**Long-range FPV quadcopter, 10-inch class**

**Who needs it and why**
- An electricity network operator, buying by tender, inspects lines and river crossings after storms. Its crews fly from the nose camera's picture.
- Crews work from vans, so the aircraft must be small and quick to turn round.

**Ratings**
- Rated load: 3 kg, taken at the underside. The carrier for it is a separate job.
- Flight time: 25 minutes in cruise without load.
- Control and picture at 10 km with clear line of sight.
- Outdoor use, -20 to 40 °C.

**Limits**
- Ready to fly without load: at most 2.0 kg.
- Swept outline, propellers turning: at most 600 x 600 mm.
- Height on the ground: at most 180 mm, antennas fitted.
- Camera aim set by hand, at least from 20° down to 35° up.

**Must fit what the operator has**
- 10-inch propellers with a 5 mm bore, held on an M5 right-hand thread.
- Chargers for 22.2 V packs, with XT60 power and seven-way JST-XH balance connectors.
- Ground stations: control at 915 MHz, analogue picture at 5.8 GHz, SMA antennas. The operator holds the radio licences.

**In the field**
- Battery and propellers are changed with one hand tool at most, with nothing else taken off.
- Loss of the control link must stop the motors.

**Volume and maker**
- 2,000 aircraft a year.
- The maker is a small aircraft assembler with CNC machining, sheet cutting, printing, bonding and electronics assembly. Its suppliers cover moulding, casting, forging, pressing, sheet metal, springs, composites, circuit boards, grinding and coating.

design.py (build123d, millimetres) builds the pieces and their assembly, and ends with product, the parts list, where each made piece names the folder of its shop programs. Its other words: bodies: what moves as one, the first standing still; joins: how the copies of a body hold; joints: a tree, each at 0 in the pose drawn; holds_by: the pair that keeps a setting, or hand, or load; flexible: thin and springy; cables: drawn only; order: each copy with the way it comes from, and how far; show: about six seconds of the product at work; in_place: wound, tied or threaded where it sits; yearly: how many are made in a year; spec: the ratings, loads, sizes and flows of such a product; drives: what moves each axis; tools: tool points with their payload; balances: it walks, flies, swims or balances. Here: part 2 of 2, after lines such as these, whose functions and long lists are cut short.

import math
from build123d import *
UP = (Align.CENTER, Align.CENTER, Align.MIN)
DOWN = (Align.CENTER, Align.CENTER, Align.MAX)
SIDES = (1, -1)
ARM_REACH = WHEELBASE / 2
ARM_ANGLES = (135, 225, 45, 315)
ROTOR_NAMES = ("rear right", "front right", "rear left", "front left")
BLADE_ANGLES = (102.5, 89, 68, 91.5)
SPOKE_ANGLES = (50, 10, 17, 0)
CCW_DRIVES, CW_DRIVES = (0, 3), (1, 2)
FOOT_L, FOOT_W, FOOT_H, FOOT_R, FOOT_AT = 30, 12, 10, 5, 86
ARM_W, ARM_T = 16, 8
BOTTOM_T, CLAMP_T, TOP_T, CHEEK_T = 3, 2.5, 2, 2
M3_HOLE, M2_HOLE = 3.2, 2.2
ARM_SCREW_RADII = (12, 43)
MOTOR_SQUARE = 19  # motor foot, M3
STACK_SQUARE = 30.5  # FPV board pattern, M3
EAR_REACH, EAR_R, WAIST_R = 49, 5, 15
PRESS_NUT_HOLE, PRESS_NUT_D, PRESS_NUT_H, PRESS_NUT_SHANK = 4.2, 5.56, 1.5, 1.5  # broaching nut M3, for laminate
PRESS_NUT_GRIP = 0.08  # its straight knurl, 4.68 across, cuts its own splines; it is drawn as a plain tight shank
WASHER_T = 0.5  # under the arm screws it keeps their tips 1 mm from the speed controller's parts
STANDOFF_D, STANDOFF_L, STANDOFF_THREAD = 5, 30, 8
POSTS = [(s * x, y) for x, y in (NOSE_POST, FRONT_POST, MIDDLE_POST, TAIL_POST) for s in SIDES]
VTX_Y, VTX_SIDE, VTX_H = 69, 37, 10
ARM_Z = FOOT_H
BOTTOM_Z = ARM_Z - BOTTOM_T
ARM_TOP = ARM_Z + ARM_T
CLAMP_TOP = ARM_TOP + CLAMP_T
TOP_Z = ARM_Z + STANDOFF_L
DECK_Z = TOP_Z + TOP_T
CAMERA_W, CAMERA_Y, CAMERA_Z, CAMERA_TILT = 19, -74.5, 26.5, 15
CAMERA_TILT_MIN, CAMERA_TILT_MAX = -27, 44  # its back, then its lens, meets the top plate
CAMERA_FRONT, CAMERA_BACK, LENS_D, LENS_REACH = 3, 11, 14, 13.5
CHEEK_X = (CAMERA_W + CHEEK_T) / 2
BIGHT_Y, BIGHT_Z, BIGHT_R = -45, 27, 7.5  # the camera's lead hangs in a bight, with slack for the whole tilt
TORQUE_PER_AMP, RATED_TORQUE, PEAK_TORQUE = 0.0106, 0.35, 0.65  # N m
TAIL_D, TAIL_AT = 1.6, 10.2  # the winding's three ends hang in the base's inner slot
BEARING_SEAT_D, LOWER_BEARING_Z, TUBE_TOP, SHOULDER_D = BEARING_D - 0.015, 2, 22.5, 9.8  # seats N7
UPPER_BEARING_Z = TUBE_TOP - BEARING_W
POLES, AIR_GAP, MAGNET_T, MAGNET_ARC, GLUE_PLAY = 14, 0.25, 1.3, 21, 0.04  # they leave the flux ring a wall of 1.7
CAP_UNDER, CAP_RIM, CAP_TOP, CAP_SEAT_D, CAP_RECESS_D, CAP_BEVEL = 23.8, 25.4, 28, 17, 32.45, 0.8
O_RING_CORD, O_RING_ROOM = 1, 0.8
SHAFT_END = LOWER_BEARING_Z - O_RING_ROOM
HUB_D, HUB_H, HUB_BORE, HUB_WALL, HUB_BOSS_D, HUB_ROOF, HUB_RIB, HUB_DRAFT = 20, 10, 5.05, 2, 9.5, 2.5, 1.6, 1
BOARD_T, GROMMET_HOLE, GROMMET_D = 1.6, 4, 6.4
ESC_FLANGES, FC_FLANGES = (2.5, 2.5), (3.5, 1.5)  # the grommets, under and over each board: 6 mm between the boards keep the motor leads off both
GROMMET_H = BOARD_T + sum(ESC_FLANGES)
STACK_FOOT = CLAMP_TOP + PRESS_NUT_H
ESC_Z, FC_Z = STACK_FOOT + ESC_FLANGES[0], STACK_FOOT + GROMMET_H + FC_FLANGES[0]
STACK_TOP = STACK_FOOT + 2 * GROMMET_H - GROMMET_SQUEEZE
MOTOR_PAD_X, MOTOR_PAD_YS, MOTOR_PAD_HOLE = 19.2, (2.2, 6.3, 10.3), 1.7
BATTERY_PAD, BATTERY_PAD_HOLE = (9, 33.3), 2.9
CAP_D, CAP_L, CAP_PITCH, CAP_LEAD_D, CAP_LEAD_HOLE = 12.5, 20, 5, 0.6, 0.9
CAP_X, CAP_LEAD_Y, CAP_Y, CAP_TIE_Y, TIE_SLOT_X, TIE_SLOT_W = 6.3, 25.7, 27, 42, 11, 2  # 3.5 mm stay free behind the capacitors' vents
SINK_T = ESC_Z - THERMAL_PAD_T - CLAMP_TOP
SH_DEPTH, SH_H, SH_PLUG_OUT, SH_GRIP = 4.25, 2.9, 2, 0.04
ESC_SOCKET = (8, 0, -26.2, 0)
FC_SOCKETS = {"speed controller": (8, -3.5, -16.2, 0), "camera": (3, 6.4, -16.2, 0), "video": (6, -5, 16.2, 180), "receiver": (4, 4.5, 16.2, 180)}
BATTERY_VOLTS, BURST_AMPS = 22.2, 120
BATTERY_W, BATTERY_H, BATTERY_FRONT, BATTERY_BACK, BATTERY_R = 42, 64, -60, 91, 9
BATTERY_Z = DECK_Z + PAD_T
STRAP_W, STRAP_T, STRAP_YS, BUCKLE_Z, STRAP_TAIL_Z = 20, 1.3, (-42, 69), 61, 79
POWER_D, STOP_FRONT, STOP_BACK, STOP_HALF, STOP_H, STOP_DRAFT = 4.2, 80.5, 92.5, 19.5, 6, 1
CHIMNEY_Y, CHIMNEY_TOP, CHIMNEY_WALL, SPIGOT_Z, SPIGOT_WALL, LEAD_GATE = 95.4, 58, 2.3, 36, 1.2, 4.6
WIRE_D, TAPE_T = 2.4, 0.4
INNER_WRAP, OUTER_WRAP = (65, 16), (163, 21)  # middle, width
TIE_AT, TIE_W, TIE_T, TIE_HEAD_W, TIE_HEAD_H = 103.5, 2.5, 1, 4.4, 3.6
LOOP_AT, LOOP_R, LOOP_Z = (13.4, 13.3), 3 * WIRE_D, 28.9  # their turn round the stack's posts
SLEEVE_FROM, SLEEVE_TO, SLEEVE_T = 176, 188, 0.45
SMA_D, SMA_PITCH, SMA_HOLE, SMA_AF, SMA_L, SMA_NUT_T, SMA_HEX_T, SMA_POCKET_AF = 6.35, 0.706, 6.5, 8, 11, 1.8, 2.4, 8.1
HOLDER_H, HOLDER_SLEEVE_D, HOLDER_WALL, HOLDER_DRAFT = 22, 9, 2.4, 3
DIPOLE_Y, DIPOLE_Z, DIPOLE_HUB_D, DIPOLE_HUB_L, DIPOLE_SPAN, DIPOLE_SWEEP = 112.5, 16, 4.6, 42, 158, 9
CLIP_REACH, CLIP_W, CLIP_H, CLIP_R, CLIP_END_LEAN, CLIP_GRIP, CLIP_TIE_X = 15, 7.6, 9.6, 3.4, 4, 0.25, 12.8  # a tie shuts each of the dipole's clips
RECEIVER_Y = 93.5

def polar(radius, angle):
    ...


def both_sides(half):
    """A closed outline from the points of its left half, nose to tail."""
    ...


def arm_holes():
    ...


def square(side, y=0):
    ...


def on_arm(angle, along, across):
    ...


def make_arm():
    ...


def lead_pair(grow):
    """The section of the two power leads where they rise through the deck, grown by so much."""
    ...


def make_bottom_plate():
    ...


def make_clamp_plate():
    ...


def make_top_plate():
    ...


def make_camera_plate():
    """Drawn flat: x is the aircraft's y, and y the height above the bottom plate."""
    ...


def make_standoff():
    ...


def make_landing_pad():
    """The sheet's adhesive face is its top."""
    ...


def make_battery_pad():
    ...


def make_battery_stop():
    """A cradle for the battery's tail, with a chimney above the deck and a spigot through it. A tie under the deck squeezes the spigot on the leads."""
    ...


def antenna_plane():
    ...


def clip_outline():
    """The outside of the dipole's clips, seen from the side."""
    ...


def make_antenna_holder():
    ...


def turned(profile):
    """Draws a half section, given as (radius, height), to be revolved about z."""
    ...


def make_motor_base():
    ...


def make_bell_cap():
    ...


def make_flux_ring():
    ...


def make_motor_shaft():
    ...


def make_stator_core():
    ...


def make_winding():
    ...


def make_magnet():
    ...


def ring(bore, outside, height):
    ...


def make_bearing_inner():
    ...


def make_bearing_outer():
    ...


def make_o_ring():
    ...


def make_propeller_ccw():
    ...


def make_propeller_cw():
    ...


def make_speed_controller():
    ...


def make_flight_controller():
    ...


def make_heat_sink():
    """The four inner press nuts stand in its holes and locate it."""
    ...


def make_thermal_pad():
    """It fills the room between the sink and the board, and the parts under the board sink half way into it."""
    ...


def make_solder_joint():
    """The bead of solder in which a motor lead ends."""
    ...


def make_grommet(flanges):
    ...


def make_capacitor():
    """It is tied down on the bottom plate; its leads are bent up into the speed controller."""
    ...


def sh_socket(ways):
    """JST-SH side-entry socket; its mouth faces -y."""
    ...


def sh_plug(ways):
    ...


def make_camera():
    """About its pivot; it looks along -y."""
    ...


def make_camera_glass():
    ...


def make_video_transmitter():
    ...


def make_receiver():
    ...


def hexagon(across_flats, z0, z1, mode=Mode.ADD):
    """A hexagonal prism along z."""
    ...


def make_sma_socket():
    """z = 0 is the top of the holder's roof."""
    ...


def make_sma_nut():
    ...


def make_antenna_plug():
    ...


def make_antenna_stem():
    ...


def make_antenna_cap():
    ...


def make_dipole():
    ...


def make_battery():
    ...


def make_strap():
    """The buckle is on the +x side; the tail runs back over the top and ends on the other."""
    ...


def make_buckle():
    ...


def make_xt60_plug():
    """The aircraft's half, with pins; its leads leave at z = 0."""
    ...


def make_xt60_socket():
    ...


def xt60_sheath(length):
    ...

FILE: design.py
def make_balance_plug():
    """JST-XH, seven ways at 2.5 mm; its wires leave at z = 0."""
    with BuildPart() as part:
        Box(18.3, 4.1, 7.7, align=UP)
        Box(19.8, 4.9, 1, align=UP)
        with Locations(*[(s * 6.5, -2.05, 1) for s in SIDES]):
            Box(1, 1.6, 6.7, align=UP)
    return part.part


# ---------------------------------------------------------------- what holds the leads

def round_arm(thickness, width):
    """A band round the arm and its three leads; x runs along the arm."""
    leads = 1.5 * WIRE_D
    with BuildSketch(Plane.YZ) as inner:
        Polygon(*both_sides([(ARM_W / 2, 0), (ARM_W / 2, ARM_T), (leads - 0.4, ARM_T + WIRE_D + 0.05)]), align=None)
    with BuildSketch(Plane.YZ) as outer:
        add(inner.sketch_local)
        offset(amount=thickness)
    with BuildPart() as part:
        extrude(outer.sketch, width / 2, both=True)
        extrude(inner.sketch, width / 2, both=True, mode=Mode.SUBTRACT)
    return part.part


def make_inner_wrap():
    return round_arm(TAPE_T, INNER_WRAP[1])


def make_outer_wrap():
    return round_arm(TAPE_T, OUTER_WRAP[1])


def make_cable_tie():
    band = round_arm(TIE_T, TIE_W)
    with BuildPart() as part:
        add(band)
        with Locations((0, 0, -0.2)):
            Box(TIE_HEAD_W, TIE_HEAD_W, TIE_HEAD_H, align=DOWN)
    return part.part


def tie_round(section, head, turn):
    """A cable tie drawn tight round a flat section; its head stands at a point of the outline, turned so far from x."""
    with BuildSketch() as outer:
        add(section)
        offset(amount=TIE_T)
    with BuildPart() as part:
        extrude(outer.sketch, TIE_W / 2, both=True)
        extrude(section, TIE_W / 2, both=True, mode=Mode.SUBTRACT)
        with Locations(Pos(*head) * Rot(0, 0, turn) * Pos(0.2, 0)):
            Box(TIE_HEAD_H, TIE_HEAD_W, TIE_HEAD_W, align=(Align.MIN, Align.CENTER, Align.CENTER))
    return part.part


def make_capacitor_tie():
    side, slot, axis = CAP_X + CAP_D / 2, TIE_SLOT_X - TIE_SLOT_W / 2, ARM_Z + CAP_D / 2
    with BuildSketch() as section:
        Polygon(*both_sides([(slot, BOTTOM_Z), (slot, ARM_Z), (side, axis - 1.5), (side, axis)]), align=None)
        with Locations((0, axis)):
            SlotOverall(2 * side, CAP_D)
    return tie_round(section.sketch, (side, axis), 0)


def make_lead_tie():
    return tie_round(lead_pair(SPIGOT_WALL - 0.1), (POWER_D + SPIGOT_WALL, CHIMNEY_Y), 0)


def make_dipole_tie():
    return tie_round(clip_outline(), (DIPOLE_Y, ARM_Z), -90)


def make_lead_sleeve():
    with BuildPart() as part:
        with BuildSketch(Plane.YZ.offset(SLEEVE_FROM)):
            with Locations((0, WIRE_D / 2 + SLEEVE_T)):
                SlotOverall(3 * WIRE_D + 0.2 + 2 * SLEEVE_T, WIRE_D + 2 * SLEEVE_T)
                SlotOverall(3 * WIRE_D + 0.2, WIRE_D, mode=Mode.SUBTRACT)
        extrude(amount=SLEEVE_TO - SLEEVE_FROM)
    return part.part


# ---------------------------------------------------------------- fasteners

def shank(d, length):
    return [(0, -length), (0.38 * d, -length), (d / 2, 0.12 * d - length), (d / 2, 0)]


def button_screw(length):
    """ISO 7380 M3."""
    with BuildPart() as part:
        with BuildSketch(Plane.XZ):
            with BuildLine():
                Polyline((1.15, 1.65), (0, 1.65), *shank(3, length), (2.85, 0), (2.85, 0.25))
                ThreePointArc((2.85, 0.25), (2.2, 1.12), (1.15, 1.65))
            make_face()
        revolve(axis=Axis.Z)
        hexagon(2, 0.6, 1.65, Mode.SUBTRACT)
    return part.part


def make_camera_screw():
    """ISO 4762 M2 x 6."""
    section = turned([*shank(2, 6), (1.9, 0), (1.9, 1.8), (1.75, 2), (0, 2)])
    with BuildPart() as part:
        revolve(section, Axis.Z)
        hexagon(1.5, 0.9, 2, Mode.SUBTRACT)
    return part.part


def make_press_nut():
    knurl, body = (PRESS_NUT_HOLE + PRESS_NUT_GRIP) / 2, PRESS_NUT_D / 2
    section = turned([(1.5, -PRESS_NUT_SHANK), (knurl - 0.2, -PRESS_NUT_SHANK), (knurl, 0.2 - PRESS_NUT_SHANK), (knurl, 0), (body, 0), (body, PRESS_NUT_H), (1.5, PRESS_NUT_H)])
    with BuildPart() as part:
        revolve(section, Axis.Z)
    return part.part


def make_stack_nut():
    with BuildPart() as part:
        hexagon(5.5, 0, 2.4)
        Hole(1.5)
    return part.part


def make_propeller_nut():
    """Flanged nylon-insert nut M5, low."""
    crown = turned([(0, 0), (5.7, 0), (5.7, 0.6), (3.8, 1.4), (3.8, 5.2), (3.2, 5.8), (0, 5.8)])
    with BuildPart() as part:
        revolve(crown, Axis.Z)
        hexagon(8, 0.5, 4.2)
        Hole(2.5)
    return part.part


# ---------------------------------------------------------------- places

ARMS = [Rot(0, 0, a) * Pos(0, 0, ARM_Z) for a in ARM_ANGLES]
MOTORS = [arm * Pos(ARM_REACH, 0, ARM_T) for arm in ARMS]
BELLS = [Pos(motor.position) * Rot(0, 0, a) for motor, a in zip(MOTORS, SPOKE_ANGLES)]
PROPS = [Pos(motor.position) * Pos(0, 0, CAP_TOP) * Rot(0, 0, a) for motor, a in zip(MOTORS, BLADE_ANGLES)]
FLIP = Rot(180, 0, 0)
CAMERA = Pos(0, CAMERA_Y, CAMERA_Z) * Rot(-CAMERA_TILT, 0, 0)
ANTENNA = antenna_plane().location
STRAPS = [Pos(0, y, 0) * Rot(0, 0, turn) for y, turn in zip(STRAP_YS, (180, 0))]
XT60_PLUG = Plane((28, 124, 91.5), x_dir=(0.4, -0.92, 0), z_dir=(0.28, 0.12, 0.95)).location
XT60_SOCKET = Plane((-9, 123.5, 141), x_dir=(0.33, -0.5, 0.8), z_dir=(-0.86, 0.18, 0.47)).location
BALANCE_PLUG = Plane((-13, 106, 126), x_dir=(0.54, 0.69, 0.49), z_dir=(-0.62, -0.06, 0.77)).location
PLUG_SHEATH_L, SOCKET_SHEATH_L = 4, 9


def socket_place(socket, z):
    _, x, y, turn = socket
    return Pos(x, y, z + BOARD_T) * Rot(0, 0, turn)


SOCKETS_8 = [socket_place(ESC_SOCKET, ESC_Z), socket_place(FC_SOCKETS["speed controller"], FC_Z)]
SOCKET_6, SOCKET_4, SOCKET_3 = (socket_place(FC_SOCKETS[name], FC_Z) for name in ("video", "receiver", "camera"))
MOTOR_PADS = [(sx * MOTOR_PAD_X, sy * y) for sx in SIDES for sy in SIDES for y in MOTOR_PAD_YS]


# ---------------------------------------------------------------- leads

def lead(d, finish, points):
    """A cable on the frame: each point is (x, y, z), or that with its direction."""
    return {"d": d, "finish": finish, "through": [["frame", *([round(v, 2) for v in w] for w in (p if len(p) == 2 else [p]))] for p in points]}


def on(place, point, way):
    """A point and a direction of a placed piece, in the aircraft's frame."""
    at = (place * Pos(*point)).position
    return tuple(at), tuple((place * Pos(*point) * Pos(*way)).position - at)


def phase_lead(angle, k):
    """Lead k of a motor, 0 the outermost: along the arm, over the ear, round the inside of the stack's post and out to its pad."""
    sx, sy = (math.copysign(1, v) for v in polar(1, angle))
    across, lying, inward = (1 - k) * WIRE_D, ARM_TOP + WIRE_D / 2, (*polar(-1, 45), 0)
    way = [((*on_arm(45, r, across), z), inward) for r, z in ((ARM_REACH - TAIL_AT - TAIL_D / 2, lying + SLEEVE_T), (SLEEVE_FROM, lying + SLEEVE_T), (OUTER_WRAP[0] + 7, lying), (TIE_AT, lying), (INNER_WRAP[0] - 7, lying))]
    (x, y), loop, swing = LOOP_AT, LOOP_R + (2 - k) * WIRE_D, LOOP_R + k * WIRE_D  # the tightest turn is on three diameters
    end = -math.degrees(math.acos((MOTOR_PAD_X + 0.4 - x) / loop))
    way += [((*on_arm(45, EAR_REACH - 3, across + 2), CLAMP_TOP + 3.4), (-0.78, -0.42, 0.46)),
            ((x + polar(swing, -45)[0], y + loop + swing + polar(swing, -45)[1], LOOP_Z - 0.5), (*polar(1, 225), 0.15)),
            *[((x + polar(loop, a)[0], y + polar(loop, a)[1], LOOP_Z), (*polar(1, a + 90), 0)) for a in (90, 135, 180, 225, 270)],
            ((x + polar(loop, end)[0], y + polar(loop, end)[1], LOOP_Z - 1), (*polar(1, end + 90), -0.28))]
    mirrored = lambda p: (sx * p[0], sy * p[1], p[2])
    return lead(WIRE_D, "black rubber", [tuple(map(mirrored, p)) if len(p) == 2 else mirrored(p) for p in way])


def plug_end(place, ways, k):
    return on(place, (k - (ways - 1) / 2, -SH_DEPTH / 2 - SH_PLUG_OUT, 1.55), (0, -1, 0))


def back(end):
    return end[0], tuple(-v for v in end[1])


RED, BLACK, YELLOW, WHITE = "#c8281e rubber", "black rubber", "#e0b820 rubber", "#e8e4dc rubber"
PAD_TOP, RISE_R = ESC_Z + BOARD_T + POWER_D / 2, 3 * POWER_D
power_leads = [lead(POWER_D, colour, [((s * BATTERY_PAD[0], BATTERY_PAD[1], PAD_TOP), (0, 1, 0)),
                                      *[((s * POWER_D / 2, CHIMNEY_Y - RISE_R + polar(RISE_R, a)[0], SPIGOT_Z + polar(RISE_R, a)[1]), (0, *polar(1, a + 90))) for a in (-90, -45, 0)],
                                      ((s * POWER_D / 2, CHIMNEY_Y, CHIMNEY_TOP), (0, 0, 1)), ((12 + s * 1.8, 107.5 - s * 1.5, 74), (0.6, 0.72, 0.35)),
                                      on(XT60_PLUG, (s * 2.9, 0, -PLUG_SHEATH_L), (0, 0, 1)), on(XT60_PLUG, (s * 2.9, 0, -0.5), (0, 0, 1))]) for s, colour in ((1, RED), (-1, BLACK))]
battery_leads = [lead(POWER_D, colour, [((-s * 2.6, BATTERY_BACK + 7, BATTERY_Z + BATTERY_H - 7), (0, 1, 0.4)), *bends, on(XT60_SOCKET, (s * 2.9, 0, -SOCKET_SHEATH_L), (0, 0, 1)), on(XT60_SOCKET, (s * 2.9, 0, -0.5), (0, 0, 1))])
                 for s, colour, bends in ((1, RED, [(-0.5, 111, 113), ((8.5, 120, 127), (0.05, 0.15, 1))]), (-1, BLACK, [(2, 114, 110), ((4.5, 123.5, 124), (-0.05, 0.15, 1))]))]
balance_leads = [lead(1.2, colour, [((k * 0.5 - 7.5, BATTERY_BACK + 7, BATTERY_Z + BATTERY_H - 9.5 + k * 0.8), (0, 1, 0.7)), (k * 0.7 - 5, 106 + k * 0.5, 112 + k * 0.6), on(BALANCE_PLUG, (2.5 * (k - 3), 0, 0), (0, 0, 1))])
                 for k, colour in enumerate((RED, RED, RED, YELLOW, WHITE, BLACK, BLACK))]
harness = [lead(0.8, colour, [plug_end(SOCKETS_8[0], 8, k), ((k - 4.2, -34.2, FC_Z + 0.4), (-0.15, 0, 1)), ((k - 5.2, -30.3, FC_Z + 4.2), (-0.2, 1, 0)), back(plug_end(SOCKETS_8[1], 8, k))])
           for k, colour in enumerate((RED, BLACK, WHITE, WHITE, WHITE, WHITE, BLACK, YELLOW))]
CAMERA_PLUG_X = SOCKET_3.position.X
camera_leads = [lead(0.9, colour, [plug_end(SOCKET_3, 3, k), ((CAMERA_PLUG_X + k - 1, BIGHT_Y + BIGHT_R, BIGHT_Z + BIGHT_R), (0, -1, 0)),
                                   ((CAMERA_PLUG_X / 2 + k - 1, BIGHT_Y, BIGHT_Z), (-0.4, 0, -1)), ((k - 1, BIGHT_Y - BIGHT_R, BIGHT_Z - BIGHT_R), (0, -1, 0))])
                for k, colour in enumerate((RED, BLACK, YELLOW))]
for k, cable in enumerate(camera_leads):
    cable["through"].append(["camera", *([round(v, 2) for v in w] for w in on(CAMERA, (k - 1, CAMERA_BACK, 4), (0, -1, 0)))])
video_leads = [lead(0.9, colour, [plug_end(SOCKET_6, 6, k), ((-8.5 - k, 40, FC_Z + 2), (-0.35, 1, -0.15)), ((-12.5 - k, VTX_Y - 9, ARM_Z + VTX_H), (0, 0.3, -1))])
               for k, colour in enumerate((RED, RED, BLACK, BLACK, YELLOW, WHITE))]
receiver_leads = [lead(0.9, colour, [plug_end(SOCKET_4, 4, k), ((12.5 - k, 36, FC_Z + 2), (0.2, 1, -0.2)), (16 - k * 0.6, 56, 28 + k), (16 - k * 0.6, 76, 30 - k), ((13.5, 90 + k * 0.6, 19), (-0.2, 0.4, -1)),
                                     ((8.5, RECEIVER_Y - 1.5 + k, ARM_Z + 2.2), (-1, 0, 0))]) for k, colour in enumerate((RED, WHITE, YELLOW, BLACK))]
coax = [lead(1.8, BLACK, [((0, VTX_Y + VTX_SIDE / 2, ARM_Z + 6.5), (0, 1, 0.15)), on(ANTENNA, (0, 0, -HOLDER_WALL - 7), (0, 0, 1))]),
        lead(1.1, BLACK, [((-3, RECEIVER_Y + 5, ARM_Z + 2.2), (0, 1, 0)), ((0, DIPOLE_Y - DIPOLE_HUB_D / 2, DIPOLE_Z), (0, 1, 0))])]


# ---------------------------------------------------------------- the product

def copies(name, numbers):
    return [f"{name}-{n}" for n in numbers]


def share(name, drive, each):
    """The copies of a piece that belong to one drive."""
    return copies(name, range(drive * each + 1, (drive + 1) * each + 1))


def put(names, way, travel):
    return {"put": [names] if isinstance(names, str) else names, "from": [round(v, 4) for v in way], "travel": travel}


def thread(male, d, pitch, start, end):
    return {"male": male, "d": d, "pitch": pitch, "from": list(start), "to": list(end)}


ABOVE, BELOW, FOUR, EIGHT = (0, 0, 1), (0, 0, -1), range(1, 5), range(1, 9)
ANTENNA_WAY = tuple(antenna_plane().z_dir)
PROPELLERS = ("Propeller CCW-1", "Propeller CW-1", "Propeller CW-2", "Propeller CCW-2")
CAPACITORS, SOLDER_JOINTS = copies("Capacitor", (1, 2)), copies("Solder joint", range(1, len(MOTOR_PADS) + 1))
FC_SOCKET_COPIES = ["Harness socket-2", "Video socket-1", "Receiver socket-1", "Camera socket-1"]
ARM_SCREW, FRAME_SCREW, MOTOR_SCREW, SHAFT_SCREW, STACK_SCREW, STACK_NUT = (
    f"{name} with thread lock" for name in ("Arm screw", "Frame screw", "Motor screw", "Shaft screw", "Stack screw", "Stack nut"))
CARBON = {"material": "phenolic laminate", "finish": "#1b1b1d plastic"}
ANODISED = "#1e1e21 anodised"
STATOR = "wound brushless motor stator 3115, 31 x 15, 12 slots, 900 KV, sensorless"
BEARING, STRAP = "BEARING 685", "hook-and-loop battery strap 20 x 300 with buckle"
CAMERA_UNIT, VIDEO_ANTENNA = "FPV camera 19 mm, 1500 TVL, 5 V 0.6 W", "video antenna 5.8 GHz 3 dBi, SMA, 160 mm"
MAGNETS = {f"Rotor magnet {pole}": f"arc magnet N52SH, 15 x 6 x {MAGNET_T}, nickel-plated, {pole} pole inside" for pole in ("north", "south")}  # they alternate round the ring
XT60_MALE, XT60_FEMALE = "XT60H plug with sheath, 60 A", "XT60H socket with sheath, 60 A"


def magnets(k):
    return [copy for name in MAGNETS for copy in share(name, k, POLES // 2)]


def rotor(k):
    n = k + 1
    return [f"Motor shaft-{n}", f"Bell cap-{n}", f"Rotor flux ring-{n}", *magnets(k), *share("Bearing inner ring", k, 2), f"Preload O-ring-{n}",
            f"Shaft washer-{n}", f"{SHAFT_SCREW}-{n}", PROPELLERS[k], f"Propeller lock nut-{n}"]


def drive_joins(k):
    n = k + 1
    return [[f"Bell cap-{n}", f"Motor shaft-{n}", "press"], [f"Rotor flux ring-{n}", f"Bell cap-{n}", "glue"], [f"Motor stator-{n}", f"Motor base-{n}", "glue"],
            *[[magnet, f"Rotor flux ring-{n}", "glue"] for magnet in magnets(k)],
            *[[race, f"Motor base-{n}", "press"] for race in share("Bearing outer ring", k, 2)],
            [f"Landing pad-{n}", f"Arm-{n}", "glue"], [f"Inner tape wrap-{n}", f"Arm-{n}", "glue"], [f"Outer tape wrap-{n}", f"Arm-{n}", "glue"], [f"Cable tie-{n}", f"Arm-{n}", "tie"]]


def motor_steps(k):
    n, races = k + 1, list(zip(share("Bearing outer ring", k, 2), share("Bearing inner ring", k, 2)))
    bell = [{"put": [f"Bell cap-{n}"]}, put(f"Motor shaft-{n}", BELOW, 30), put(f"Rotor flux ring-{n}", BELOW, 25), put(magnets(k), BELOW, 25)]
    # When its glue has set, each bell is balanced to grade G6.3 with epoxy putty in the cap's recess; the putty is left out
    return [{"group": f"bell {n}", "steps": bell},
            {"group": f"motor {n}", "steps": [{"put": [f"Motor base-{n}"]}, put(list(races[0]), BELOW, 12), put(list(races[1]), ABOVE, 12), put([f"Motor stator-{n}", f"Motor winding-{n}"], ABOVE, 25),
                                              put(f"@bell {n}", ABOVE, 30), put(f"Preload O-ring-{n}", BELOW, 8), put(f"Shaft washer-{n}", BELOW, 8), put(f"{SHAFT_SCREW}-{n}", BELOW, 12)]}]


def board_steps(name, extras):
    grommets = [put(grommet, ABOVE, 10) for grommet in copies(f"{name} grommet", FOUR)]
    return {"group": name.lower(), "steps": [{"put": [f"{name} board-1"]}, *extras, *grommets]}


product = {
    "name": "Long-range FPV quadcopter, 10 inch",
    "yearly": 2000,
    "balances": True,
    "pieces": {
        "Bottom plate": {"folder": "bottom_plate", **CARBON},
        "Arm": {"folder": "arm", **CARBON},
        "Clamp plate": {"folder": "clamp_plate", **CARBON},
        "Top plate": {"folder": "top_plate", **CARBON},
        "Camera plate": {"folder": "camera_plate", **CARBON},
        "Landing pad": {"folder": "landing_pad", "material": "foam", "finish": "black rubber"},
        "Battery pad": {"folder": "battery_pad", "material": "rubber EPDM", "finish": "black rubber"},
        "Battery stop": {"folder": "battery_stop", "material": "TPU", "finish": "black plastic"},
        "Antenna holder": {"folder": "antenna_holder", "material": "TPU", "finish": "black plastic"},
        "Motor base": {"folder": "motor_base", "material": "aluminium 6061-T6", "finish": ANODISED},
        "Bell cap": {"folder": "bell_cap", "material": "aluminium 6061-T6", "finish": ANODISED},
        "Rotor flux ring": {"folder": "flux_ring", "material": "mild steel S235", "finish": "black paint"},
        "Motor shaft": {"folder": "motor_shaft", "material": "stainless steel 420", "finish": "stainless steel"},
        "Propeller CCW": {"folder": "propeller_ccw", "material": "PA6-GF30", "finish": "#34383e plastic"},
        "Propeller CW": {"folder": "propeller_cw", "material": "PA6-GF30", "finish": "#34383e plastic"},
        "Speed controller board": {"folder": "speed_controller", "material": "FR4", "finish": "black plastic"},
        "Flight controller board": {"folder": "flight_controller", "material": "FR4", "finish": "black plastic"},
        "Heat sink": {"folder": "heat_sink", "material": "aluminium 6061-T6", "finish": ANODISED},
        "Thermal pad": {"folder": "thermal_pad", "material": "silicone", "finish": "#3c3c40 rubber"},
        "Motor stator": {"bought": STATOR, "material": "electrical steel M270-35A", "finish": "#3f6b3a paint", "grams": 35},
        "Motor winding": {"bought": STATOR, "material": "copper", "finish": "copper", "grams": 21},
        **{name: {"bought": item, "finish": "nickel", "grams": 0.87} for name, item in MAGNETS.items()},
        "Bearing outer ring": {"bought": BEARING},
        "Bearing inner ring": {"bought": BEARING},
        "Preload O-ring": {"bought": "ORING 5x1"},
        "Shaft washer": {"bought": "ISO7089 M3"},
        SHAFT_SCREW: {"bought": "ISO7380 M3x5"},
        "Propeller lock nut": {"bought": "flanged nylon-insert nut M5, low", "finish": "blackened steel", "grams": 1.6, "threads": [thread(False, 5, 0.8, (0, 0, 0), (0, 0, 5.8))]},
        "Standoff": {"bought": "round aluminium standoff 5 x 30, M3 at both ends", "material": "aluminium 6061-T6", "finish": ANODISED, "grams": 1.3,
                     "threads": [thread(False, 3, 0.5, (0, 0, 0), (0, 0, STANDOFF_THREAD)), thread(False, 3, 0.5, (0, 0, STANDOFF_L), (0, 0, STANDOFF_L - STANDOFF_THREAD))]},
        "Press nut": {"bought": "knurled broaching nut M3 for laminate, 4.2 mm hole", "material": "free-cutting steel 11SMnPb30", "finish": "blackened steel", "grams": 0.3,
                      "threads": [thread(False, 3, 0.5, (0, 0, -PRESS_NUT_SHANK), (0, 0, PRESS_NUT_H))]},
        ARM_SCREW: {"bought": "ISO7380 M3x16", "finish": "stainless steel"},
        "Arm washer": {"bought": "ISO7089 M3", "finish": "stainless steel"},
        STACK_SCREW: {"bought": "ISO7380 M3x30", "finish": "stainless steel"},
        FRAME_SCREW: {"bought": "ISO7380 M3x8", "finish": "stainless steel"},
        MOTOR_SCREW: {"bought": "ISO7380 M3x12", "finish": "stainless steel"},
        STACK_NUT: {"bought": "ISO4032 M3", "finish": "blackened steel"},
        "Camera screw": {"bought": "ISO4762 M2x6", "finish": "stainless steel"},
        "Camera spring washer": {"bought": "DIN137 M2", "finish": "blackened steel"},
        **{f"{name} grommet": {"bought": f"silicone damping grommet M3 for a 4 mm hole, flanges {under} and {over}", "material": "silicone", "finish": "#e2cb3c rubber", "grams": 0.15}
           for name, (under, over) in (("Speed controller", ESC_FLANGES), ("Flight controller", FC_FLANGES))},
        "Solder joint": {"bought": "solder SAC305", "finish": "tin", "grams": 0.08},
        "Capacitor": {"bought": "low-ESR electrolytic capacitor 1000 uF 35 V, 12.5 x 20", "finish": "black plastic", "grams": 3.5},
        **{f"{name} {half}": {"bought": f"JST-SH {ways}-way {'board socket' if half == 'socket' else 'lead plug'}", "material": "PA6", "finish": "#e8e4d8 plastic", "grams": 0.1}
           for name, ways in (("Harness", 8), ("Video", 6), ("Receiver", 4), ("Camera", 3)) for half in ("socket", "plug")},
        "Camera": {"bought": CAMERA_UNIT, "finish": "#222226 plastic", "grams": 8, "threads": [thread(False, 2, 0.4, (s * CAMERA_W / 2, 0, 0), (s * (CAMERA_W / 2 - 4), 0, 0)) for s in SIDES]},
        "Camera lens": {"bought": CAMERA_UNIT, "material": "glass", "finish": "clear", "grams": 0.1},
        "Video transmitter": {"bought": "video transmitter 5.8 GHz 2.5 W with heat sink, 7 to 36 V", "material": "aluminium 6061-T6", "finish": ANODISED, "grams": 22,
                              "threads": [thread(False, 3, 0.5, (x, y, 0), (x, y, 6.5)) for x, y in square(STACK_SQUARE)]},
        "Receiver": {"bought": "radio receiver 915 MHz, sleeved, 5 V 0.5 W", "finish": "black plastic", "grams": 1.5},
        "SMA socket": {"bought": "SMA bulkhead socket on its coaxial lead", "material": "brass C360", "finish": "gold", "grams": 3, "threads": [thread(True, SMA_D, SMA_PITCH, (0, 0, -HOLDER_WALL), (0, 0, SMA_L - HOLDER_WALL))]},
        "SMA nut": {"bought": "SMA panel nut 1/4-36", "material": "brass C360", "finish": "gold", "grams": 0.4, "threads": [thread(False, SMA_D, SMA_PITCH, (0, 0, 0), (0, 0, SMA_NUT_T))]},
        "Antenna plug": {"bought": VIDEO_ANTENNA, "material": "brass C360", "finish": "gold", "grams": 2.5, "threads": [thread(False, SMA_D, SMA_PITCH, (0, 0, 3), (0, 0, SMA_L - HOLDER_WALL))]},
        "Antenna stem": {"bought": VIDEO_ANTENNA, "finish": "black plastic", "grams": 6},
        "Antenna cap": {"bought": VIDEO_ANTENNA, "finish": "#4a3c50 plastic", "grams": 2.5},
        "Dipole antenna": {"bought": "T dipole antenna 915 MHz", "finish": "black plastic", "grams": 3},
        "Battery": {"bought": "lithium-ion battery pack 6S2P 21700, 22.2 V 8 Ah, with balance lead and 150 A fuse inside", "finish": "#101012 plastic", "grams": 865},
        "Battery strap": {"bought": STRAP, "material": "fabric", "finish": "#303136 fabric", "grams": 5},
        "Strap buckle": {"bought": STRAP, "finish": "blackened steel", "grams": 2},
        "Power plug": {"bought": XT60_MALE, "finish": "#f0b62c plastic", "grams": 3.4},
        "Power plug sheath": {"bought": XT60_MALE, "finish": "#3c3c40 plastic", "grams": 0.4},
        "Battery socket": {"bought": XT60_FEMALE, "finish": "#f0dc50 plastic", "grams": 3.6},
        "Battery socket sheath": {"bought": XT60_FEMALE, "finish": "#2c2c30 plastic", "grams": 0.8},
        "Balance plug": {"bought": "JST-XH 7-way plug", "finish": "white plastic", "grams": 0.6},
        "Lead sleeve": {"bought": "heat-shrink sleeve 6 x 12", "material": "rubber", "finish": "#26272c rubber", "grams": 0.15},
        "Inner tape wrap": {"bought": "cloth tape 16 mm", "material": "fabric", "finish": "#26272c fabric", "grams": 0.3},
        "Outer tape wrap": {"bought": "cloth tape 21 mm", "material": "fabric", "finish": "#26272c fabric", "grams": 0.4},
        **{f"{name} tie": {"bought": "cable tie 2.5 x 100", "material": "PA6", "finish": "black plastic", "grams": 0.2, "flexible": True} for name in ("Cable", "Capacitor", "Lead", "Dipole")},
    },
    "bodies": {"frame": ["Bottom plate-1"], **{f"{name} rotor": rotor(k) for k, name in enumerate(ROTOR_NAMES)}, "camera": ["Camera-1", "Camera lens-1", *copies("Camera screw", (1, 2)), *copies("Camera spring washer", (1, 2))]},
    "joins": [*[join for k in range(4) for join in drive_joins(k)],
              *[[nut, "Clamp plate-1", "press"] for nut in copies("Press nut", range(1, 13))],
              *[["Antenna holder-1", post, "press"] for post in copies("Standoff", (7, 8))],
              ["Dipole antenna-1", "Antenna holder-1", "snap"], *[[tie, "Antenna holder-1", "tie"] for tie in copies("Dipole tie", (1, 2))],
              ["Receiver-1", "Bottom plate-1", "glue"], ["Battery pad-1", "Top plate-1", "glue"], ["Battery stop-1", "Top plate-1", "glue"], ["Lead tie-1", "Battery stop-1", "tie"],
              *[["Capacitor tie-1", held, "tie"] for held in (*CAPACITORS, "Bottom plate-1")],
              *[[part, "Speed controller board-1", "solder"] for part in (*CAPACITORS, "Harness socket-1", *SOLDER_JOINTS)],
              *[[socket, "Flight controller board-1", "solder"] for socket in FC_SOCKET_COPIES],
              *[[f"{name} plug-{n}", f"{name} socket-{n}", "press"] for name, n in (("Harness", 1), ("Harness", 2), ("Video", 1), ("Receiver", 1), ("Camera", 1))],
              *[[strap, held, "tie"] for strap in copies("Battery strap", (1, 2)) for held in ("Battery-1", "Top plate-1")]],
    "joints": [*[{"name": f"{name} rotor", "type": "hinge", "on": "frame", "moves": f"{name} rotor", "at": list(MOTORS[k].position), "axis": [0, 0, 1 if k in CCW_DRIVES else -1]} for k, name in enumerate(ROTOR_NAMES)],
               {"name": "camera tilt", "type": "hinge", "on": "frame", "moves": "camera", "at": [0, CAMERA_Y, CAMERA_Z], "axis": [-1, 0, 0], "range": [CAMERA_TILT_MIN - CAMERA_TILT, CAMERA_TILT_MAX - CAMERA_TILT],
                "holds_by": ["Camera-1", "Camera plate-1"]}],
    # Direct drives, braked by their bridges only. 0.0106 N m/A: 33 A lasting, 61 A at the peak; 14,000 rpm under load
    "drives": [{"joint": f"{name} rotor", "by": [f"Motor stator-{k + 1}", f"Rotor flux ring-{k + 1}"], "rated": RATED_TORQUE, "peak": PEAK_TORQUE, "speed": 84000, "brake": False} for k, name in enumerate(ROTOR_NAMES)],
    # The rated load is taken at the bottom plate; nothing is fitted to carry one
    "tools": [{"on": "Bottom plate-1", "at": [0, 0, BOTTOM_Z], "payload_kg": 3}],
    # Supply rails
    #   VBAT  battery, 22.2 V (25.2 full), 13 A in hover, 47 to 60 A with the rated load: XT60 and two 12 AWG leads to the speed controller's shunt.
    #         The flight controller reads that current and eases the throttle: 60 A lasting (the plug's rating), 120 A for 10 s (the pack's).
    #         So one motor may take its peak, but not all four together. It shows volts, amperes and used charge to the pilot.
    #         A 150 A fuse inside the pack guards its positive lead. As on such aircraft there is no protection board
    #   10 V and 3.3 V  on the speed controller, 0.1 A: gate drivers and the four motor controllers
    #   5 V   step-down converter on the flight controller, 1 A, set to 5.3 V ahead of its diode: camera, receiver; 3.3 V from it, 0.3 A: controller, gyro and overlay chip
    # Loads
    #   motors 1 to 4  one 65 A three-phase bridge each, three leads along the arm; the idle phase tells the rotor's angle, and the bridge brakes
    #   flight controller  VBAT, ground, four throttle lines, a second ground and the current signal, by the eight-way harness
    #   camera  5 V, ground, video; video transmitter  VBAT 0.5 A, ground, video, data; receiver  5 V, ground, two serial lines
    #   stop  the pilot's disarm switch or loss of the link stops all bridges; the XT60 is the only hard isolation
    "cables": [*[phase_lead(a, k) for a in ARM_ANGLES for k in range(3)], *power_leads, *battery_leads, *balance_leads, *harness, *camera_leads, *video_leads, *receiver_leads, *coax],
    "order": [
        *[step for k in range(4) for step in motor_steps(k)],
        {"group": "clamp", "steps": [{"put": ["Clamp plate-1"]}, put(copies("Press nut", range(1, 13)), ABOVE, 6)]},
        board_steps("Speed controller", [put("Harness socket-1", ABOVE, 6), *[put(capacitor, BELOW, 8) for capacitor in CAPACITORS]]),
        board_steps("Flight controller", [put(FC_SOCKET_COPIES, ABOVE, 6)]),
        {"group": "holder", "steps": [{"put": ["Antenna holder-1"]}, put("SMA socket-1", [-v for v in ANTENNA_WAY], 35), put("SMA nut-1", ANTENNA_WAY, 14), put("Dipole antenna-1", BELOW, 12),
                                      {"put": copies("Dipole tie", (1, 2)), "in_place": "tied"}]},
        {"group": "nose", "steps": [{"put": ["Camera-1", "Camera lens-1"]}, *[put(f"Camera {name}-{n}", (s, 0, 0), 10) for n, s in zip((1, 2), SIDES) for name in ("plate", "spring washer", "screw")]]},
        {"put": ["Bottom plate-1"]},
        *[put(arm, ABOVE, 15) for arm in copies("Arm", FOUR)],
        put("@clamp", ABOVE, 15), put(copies("Arm washer", EIGHT), BELOW, 6), put(copies(ARM_SCREW, EIGHT), BELOW, 20), put(copies(STACK_SCREW, FOUR), BELOW, 35),
        put(copies("Standoff", EIGHT), ABOVE, 20), put("Video transmitter-1", ABOVE, 35), put(copies(FRAME_SCREW, range(1, 13)), BELOW, 12), put("Receiver-1", ABOVE, 35),
        *[put(f"@motor {n}", ABOVE, 20) for n in FOUR], put(copies(MOTOR_SCREW, range(1, 17)), BELOW, 16),
        # The sleeves are slid along the leads and shrunk on; they are drawn before shrinking
        *[put(f"Lead sleeve-{k + 1}", (*polar(-1, a), 0), 20) for k, a in enumerate(ARM_ANGLES)],
        put("Heat sink-1", ABOVE, 35), put("Thermal pad-1", ABOVE, 35), put("@speed controller", ABOVE, 35), put(SOLDER_JOINTS, ABOVE, 5),
        {"put": copies("Inner tape wrap", FOUR) + copies("Outer tape wrap", FOUR), "in_place": "wound"}, {"put": [*copies("Cable tie", FOUR), "Capacitor tie-1"], "in_place": "tied"},
        put("Harness plug-1", (0, -1, 0), 6), put("@flight controller", ABOVE, 20), put(copies(STACK_NUT, FOUR), ABOVE, 8),
        put("@holder", ABOVE, 35), put("@nose", ABOVE, 40),
        put(["Harness plug-2", "Camera plug-1"], (0, -1, 0), 6), put(["Video plug-1", "Receiver plug-1"], (0, 1, 0), 6),
        put("Top plate-1", ABOVE, 20), put(copies(FRAME_SCREW, range(13, 21)), ABOVE, 12), put("Battery pad-1", ABOVE, 10), put(copies("Landing pad", FOUR), BELOW, 12),
        put("Battery stop-1", ABOVE, 15), {"put": ["Lead tie-1"], "in_place": "tied"}, put(["Power plug-1", "Power plug sheath-1"], ABOVE, 30),
        put("Battery-1", ABOVE, 70), put(["Battery socket-1", "Battery socket sheath-1"], ABOVE, 30), put("Balance plug-1", (-1, 0, 0), 30),
        # Each buckle comes sewn to its strap and is not fitted by itself
        {"put": copies("Battery strap", (1, 2)), "in_place": "wound"}, put("Strap buckle-1", (-1, 0, 0), 10), put("Strap buckle-2", (1, 0, 0), 10),
        put(["Antenna plug-1", "Antenna stem-1", "Antenna cap-1"], ANTENNA_WAY, 20),
        *[{"put": [propeller], "path": [[0, 0, 20], [*(round(v) for v in polar(150, a)), 0]]} for propeller, a in zip(PROPELLERS, ARM_ANGLES)],
        put(copies("Propeller lock nut", FOUR), ABOVE, 15)],
    "show": [{"move": {"camera tilt": 20}, "seconds": 0.8}, {"move": {"camera tilt": -10}, "seconds": 0.8},
             {"move": {f"{name} rotor": 360 for name in ROTOR_NAMES}, "seconds": 1.4},
             {"move": {**{f"{name} rotor": 2880 for name in ROTOR_NAMES}, "camera tilt": 0}, "seconds": 3, "steady": True}],
    "spec": {"grams": 1900, "volts": BATTERY_VOLTS, "watts": 350, "run_hours": 0.42, "celsius": [-20, 40], "use": "outdoor", "rpm": 14000, "mates": [["Motor shaft-1", "M5"]]},
}

if __name__ == "__main__":
    arm, standoff, landing_pad, camera_plate = make_arm(), make_standoff(), make_landing_pad(), make_camera_plate()
    base, cap, flux_ring, shaft = make_motor_base(), make_bell_cap(), make_flux_ring(), make_motor_shaft()
    core, winding, magnet, inner, outer = make_stator_core(), make_winding(), make_magnet(), make_bearing_inner(), make_bearing_outer()
    o_ring, washer, ccw, cw, prop_nut = make_o_ring(), ring(M3_HOLE, 7, WASHER_T), make_propeller_ccw(), make_propeller_cw(), make_propeller_nut()
    m3x5, m3x8, m3x12, m3x16, m3x30 = (button_screw(length) for length in (5, 8, 12, 16, 30))
    press_nut, stack_nut, camera_screw, spring_washer = make_press_nut(), make_stack_nut(), make_camera_screw(), ring(M2_HOLE, 5, WASHER_T)
    inner_wrap, outer_wrap, tie, sleeve, strap, buckle = make_inner_wrap(), make_outer_wrap(), make_cable_tie(), make_lead_sleeve(), make_strap(), make_buckle()
    esc_grommet, fc_grommet, capacitor, solder_joint = make_grommet(ESC_FLANGES), make_grommet(FC_FLANGES), make_capacitor(), make_solder_joint()
    socket_8, plug_8, dipole_tie = sh_socket(8), sh_plug(8), make_dipole_tie()
    assembly = Compound(children=[
        Pos(0, 0, BOTTOM_Z) * make_bottom_plate(),  # Bottom plate-1
        *[place * arm for place in ARMS],  # Arm
        Pos(0, 0, ARM_TOP) * make_clamp_plate(),  # Clamp plate-1
        Pos(0, 0, TOP_Z) * make_top_plate(),  # Top plate-1
        *[Pos(s * CHEEK_X - CHEEK_T / 2, 0, ARM_Z) * Plane.YZ.location * camera_plate for s in SIDES],  # Camera plate
        *[Pos(x, y, ARM_Z) * standoff for x, y in POSTS],  # Standoff

        *[place * Pos(FOOT_AT, 0, -FOOT_H) * landing_pad for place in ARMS],  # Landing pad
        Pos(0, 0, DECK_Z) * make_battery_pad(),  # Battery pad-1
        Location() * make_battery_stop(),  # Battery stop-1
        Pos(0, 0, TOP_Z - TIE_HEAD_W / 2) * make_lead_tie(),  # Lead tie-1
        Location() * make_antenna_holder(),  # Antenna holder-1
        *[Pos(x, y, CLAMP_TOP) * press_nut for x, y in arm_holes()],  # Press nut
        *[Pos(*polar(r, a), BOTTOM_Z) * FLIP * washer for a in ARM_ANGLES for r in ARM_SCREW_RADII],  # Arm washer
        *[Pos(*polar(r, a), BOTTOM_Z - WASHER_T) * FLIP * m3x16 for a in ARM_ANGLES for r in ARM_SCREW_RADII],  # Arm screw with thread lock
        *[Pos(x, y, BOTTOM_Z) * FLIP * m3x30 for x, y in square(STACK_SQUARE)],  # Stack screw with thread lock
        *[Pos(x, y, BOTTOM_Z) * FLIP * m3x8 for x, y in POSTS + square(STACK_SQUARE, VTX_Y)],  # Frame screw with thread lock
        *[Pos(x, y, DECK_Z) * m3x8 for x, y in POSTS],  # Frame screw with thread lock
        *[place * Pos(x, y, -ARM_T) * FLIP * m3x12 for place in MOTORS for x, y in square(MOTOR_SQUARE)],  # Motor screw with thread lock
        *[place * base for place in MOTORS],  # Motor base
        *[place * core for place in MOTORS],  # Motor stator
        *[place * winding for place in MOTORS],  # Motor winding
        *[place * Pos(0, 0, z) * outer for place in MOTORS for z in (LOWER_BEARING_Z, UPPER_BEARING_Z)],  # Bearing outer ring
        *[place * Pos(0, 0, z) * inner for place in MOTORS for z in (LOWER_BEARING_Z, UPPER_BEARING_Z)],  # Bearing inner ring
        *[place * shaft for place in BELLS],  # Motor shaft
        *[place * cap for place in BELLS],  # Bell cap
        *[place * flux_ring for place in BELLS],  # Rotor flux ring
        *[place * Rot(0, 0, k * 360 / POLES - MAGNET_ARC / 2) * magnet for place in BELLS for k in range(0, POLES, 2)],  # Rotor magnet north
        *[place * Rot(0, 0, k * 360 / POLES - MAGNET_ARC / 2) * magnet for place in BELLS for k in range(1, POLES, 2)],  # Rotor magnet south
        *[place * Pos(0, 0, SHAFT_END + O_RING_ROOM / 2) * o_ring for place in BELLS],  # Preload O-ring
        *[place * Pos(0, 0, SHAFT_END) * FLIP * washer for place in BELLS],  # Shaft washer
        *[place * Pos(0, 0, SHAFT_END - WASHER_T) * FLIP * m3x5 for place in BELLS],  # Shaft screw with thread lock
        *[PROPS[k] * ccw for k in CCW_DRIVES],  # Propeller CCW
        *[PROPS[k] * cw for k in CW_DRIVES],  # Propeller CW
        *[place * Pos(0, 0, HUB_H) * prop_nut for place in PROPS],  # Propeller lock nut
        *[place * Pos(0, 0, ARM_T) * sleeve for place in ARMS],  # Lead sleeve
        *[place * Pos(INNER_WRAP[0], 0, 0) * inner_wrap for place in ARMS],  # Inner tape wrap
        *[place * Pos(OUTER_WRAP[0], 0, 0) * outer_wrap for place in ARMS],  # Outer tape wrap
        *[place * Pos(TIE_AT, 0, 0) * tie for place in ARMS],  # Cable tie
        Pos(0, 0, CLAMP_TOP) * make_heat_sink(),  # Heat sink-1
        Pos(0, 0, CLAMP_TOP + SINK_T) * make_thermal_pad(),  # Thermal pad-1
        Pos(0, 0, ESC_Z) * make_speed_controller(),  # Speed controller board-1
        Pos(0, 0, FC_Z) * make_flight_controller(),  # Flight controller board-1
        *[Pos(x, y, ESC_Z + BOARD_T) * solder_joint for x, y in MOTOR_PADS],  # Solder joint
        *[Pos(x, y, STACK_FOOT) * esc_grommet for x, y in square(STACK_SQUARE)],  # Speed controller grommet
        *[Pos(x, y, STACK_FOOT + GROMMET_H) * fc_grommet for x, y in square(STACK_SQUARE)],  # Flight controller grommet
        *[Pos(x, y, STACK_TOP) * stack_nut for x, y in square(STACK_SQUARE)],  # Stack nut with thread lock
        *[Pos(s * CAP_X, 0, 0) * capacitor for s in SIDES],  # Capacitor
        Pos(0, CAP_TIE_Y, 0) * Plane.XZ.location * make_capacitor_tie(),  # Capacitor tie-1
        *[place * socket_8 for place in SOCKETS_8],  # Harness socket
        *[place * plug_8 for place in SOCKETS_8],  # Harness plug
        SOCKET_6 * sh_socket(6),  # Video socket-1
        SOCKET_6 * sh_plug(6),  # Video plug-1
        SOCKET_4 * sh_socket(4),  # Receiver socket-1
        SOCKET_4 * sh_plug(4),  # Receiver plug-1
        SOCKET_3 * sh_socket(3),  # Camera socket-1
        SOCKET_3 * sh_plug(3),  # Camera plug-1
        CAMERA * make_camera(),  # Camera-1
        CAMERA * make_camera_glass(),  # Camera lens-1
        *[CAMERA * Pos(s * (CAMERA_W / 2 + CHEEK_T), 0, 0) * Rot(0, s * 90, 0) * spring_washer for s in SIDES],  # Camera spring washer
        *[CAMERA * Pos(s * (CAMERA_W / 2 + CHEEK_T + WASHER_T), 0, 0) * Rot(0, s * 90, 0) * camera_screw for s in SIDES],  # Camera screw
        Pos(0, VTX_Y, ARM_Z) * make_video_transmitter(),  # Video transmitter-1
        Pos(0, RECEIVER_Y, ARM_Z) * make_receiver(),  # Receiver-1
        ANTENNA * Rot(0, 0, 30) * make_sma_socket(),  # SMA socket-1
        ANTENNA * make_sma_nut(),  # SMA nut-1
        ANTENNA * make_antenna_plug(),  # Antenna plug-1
        ANTENNA * make_antenna_stem(),  # Antenna stem-1
        ANTENNA * make_antenna_cap(),  # Antenna cap-1
        Pos(0, DIPOLE_Y, DIPOLE_Z) * make_dipole(),  # Dipole antenna-1
        *[Pos(s * CLIP_TIE_X, 0, 0) * Plane.YZ.location * dipole_tie for s in SIDES],  # Dipole tie
        Pos(0, 0, BATTERY_Z) * make_battery(),  # Battery-1
        *[place * strap for place in STRAPS],  # Battery strap
        *[place * buckle for place in STRAPS],  # Strap buckle
        XT60_PLUG * make_xt60_plug(),  # Power plug-1
        XT60_PLUG * xt60_sheath(PLUG_SHEATH_L),  # Power plug sheath-1
        XT60_SOCKET * make_xt60_socket(),  # Battery socket-1
        XT60_SOCKET * xt60_sheath(SOCKET_SHEATH_L),  # Battery socket sheath-1
        BALANCE_PLUG * make_balance_plug(),  # Balance plug-1
    ])
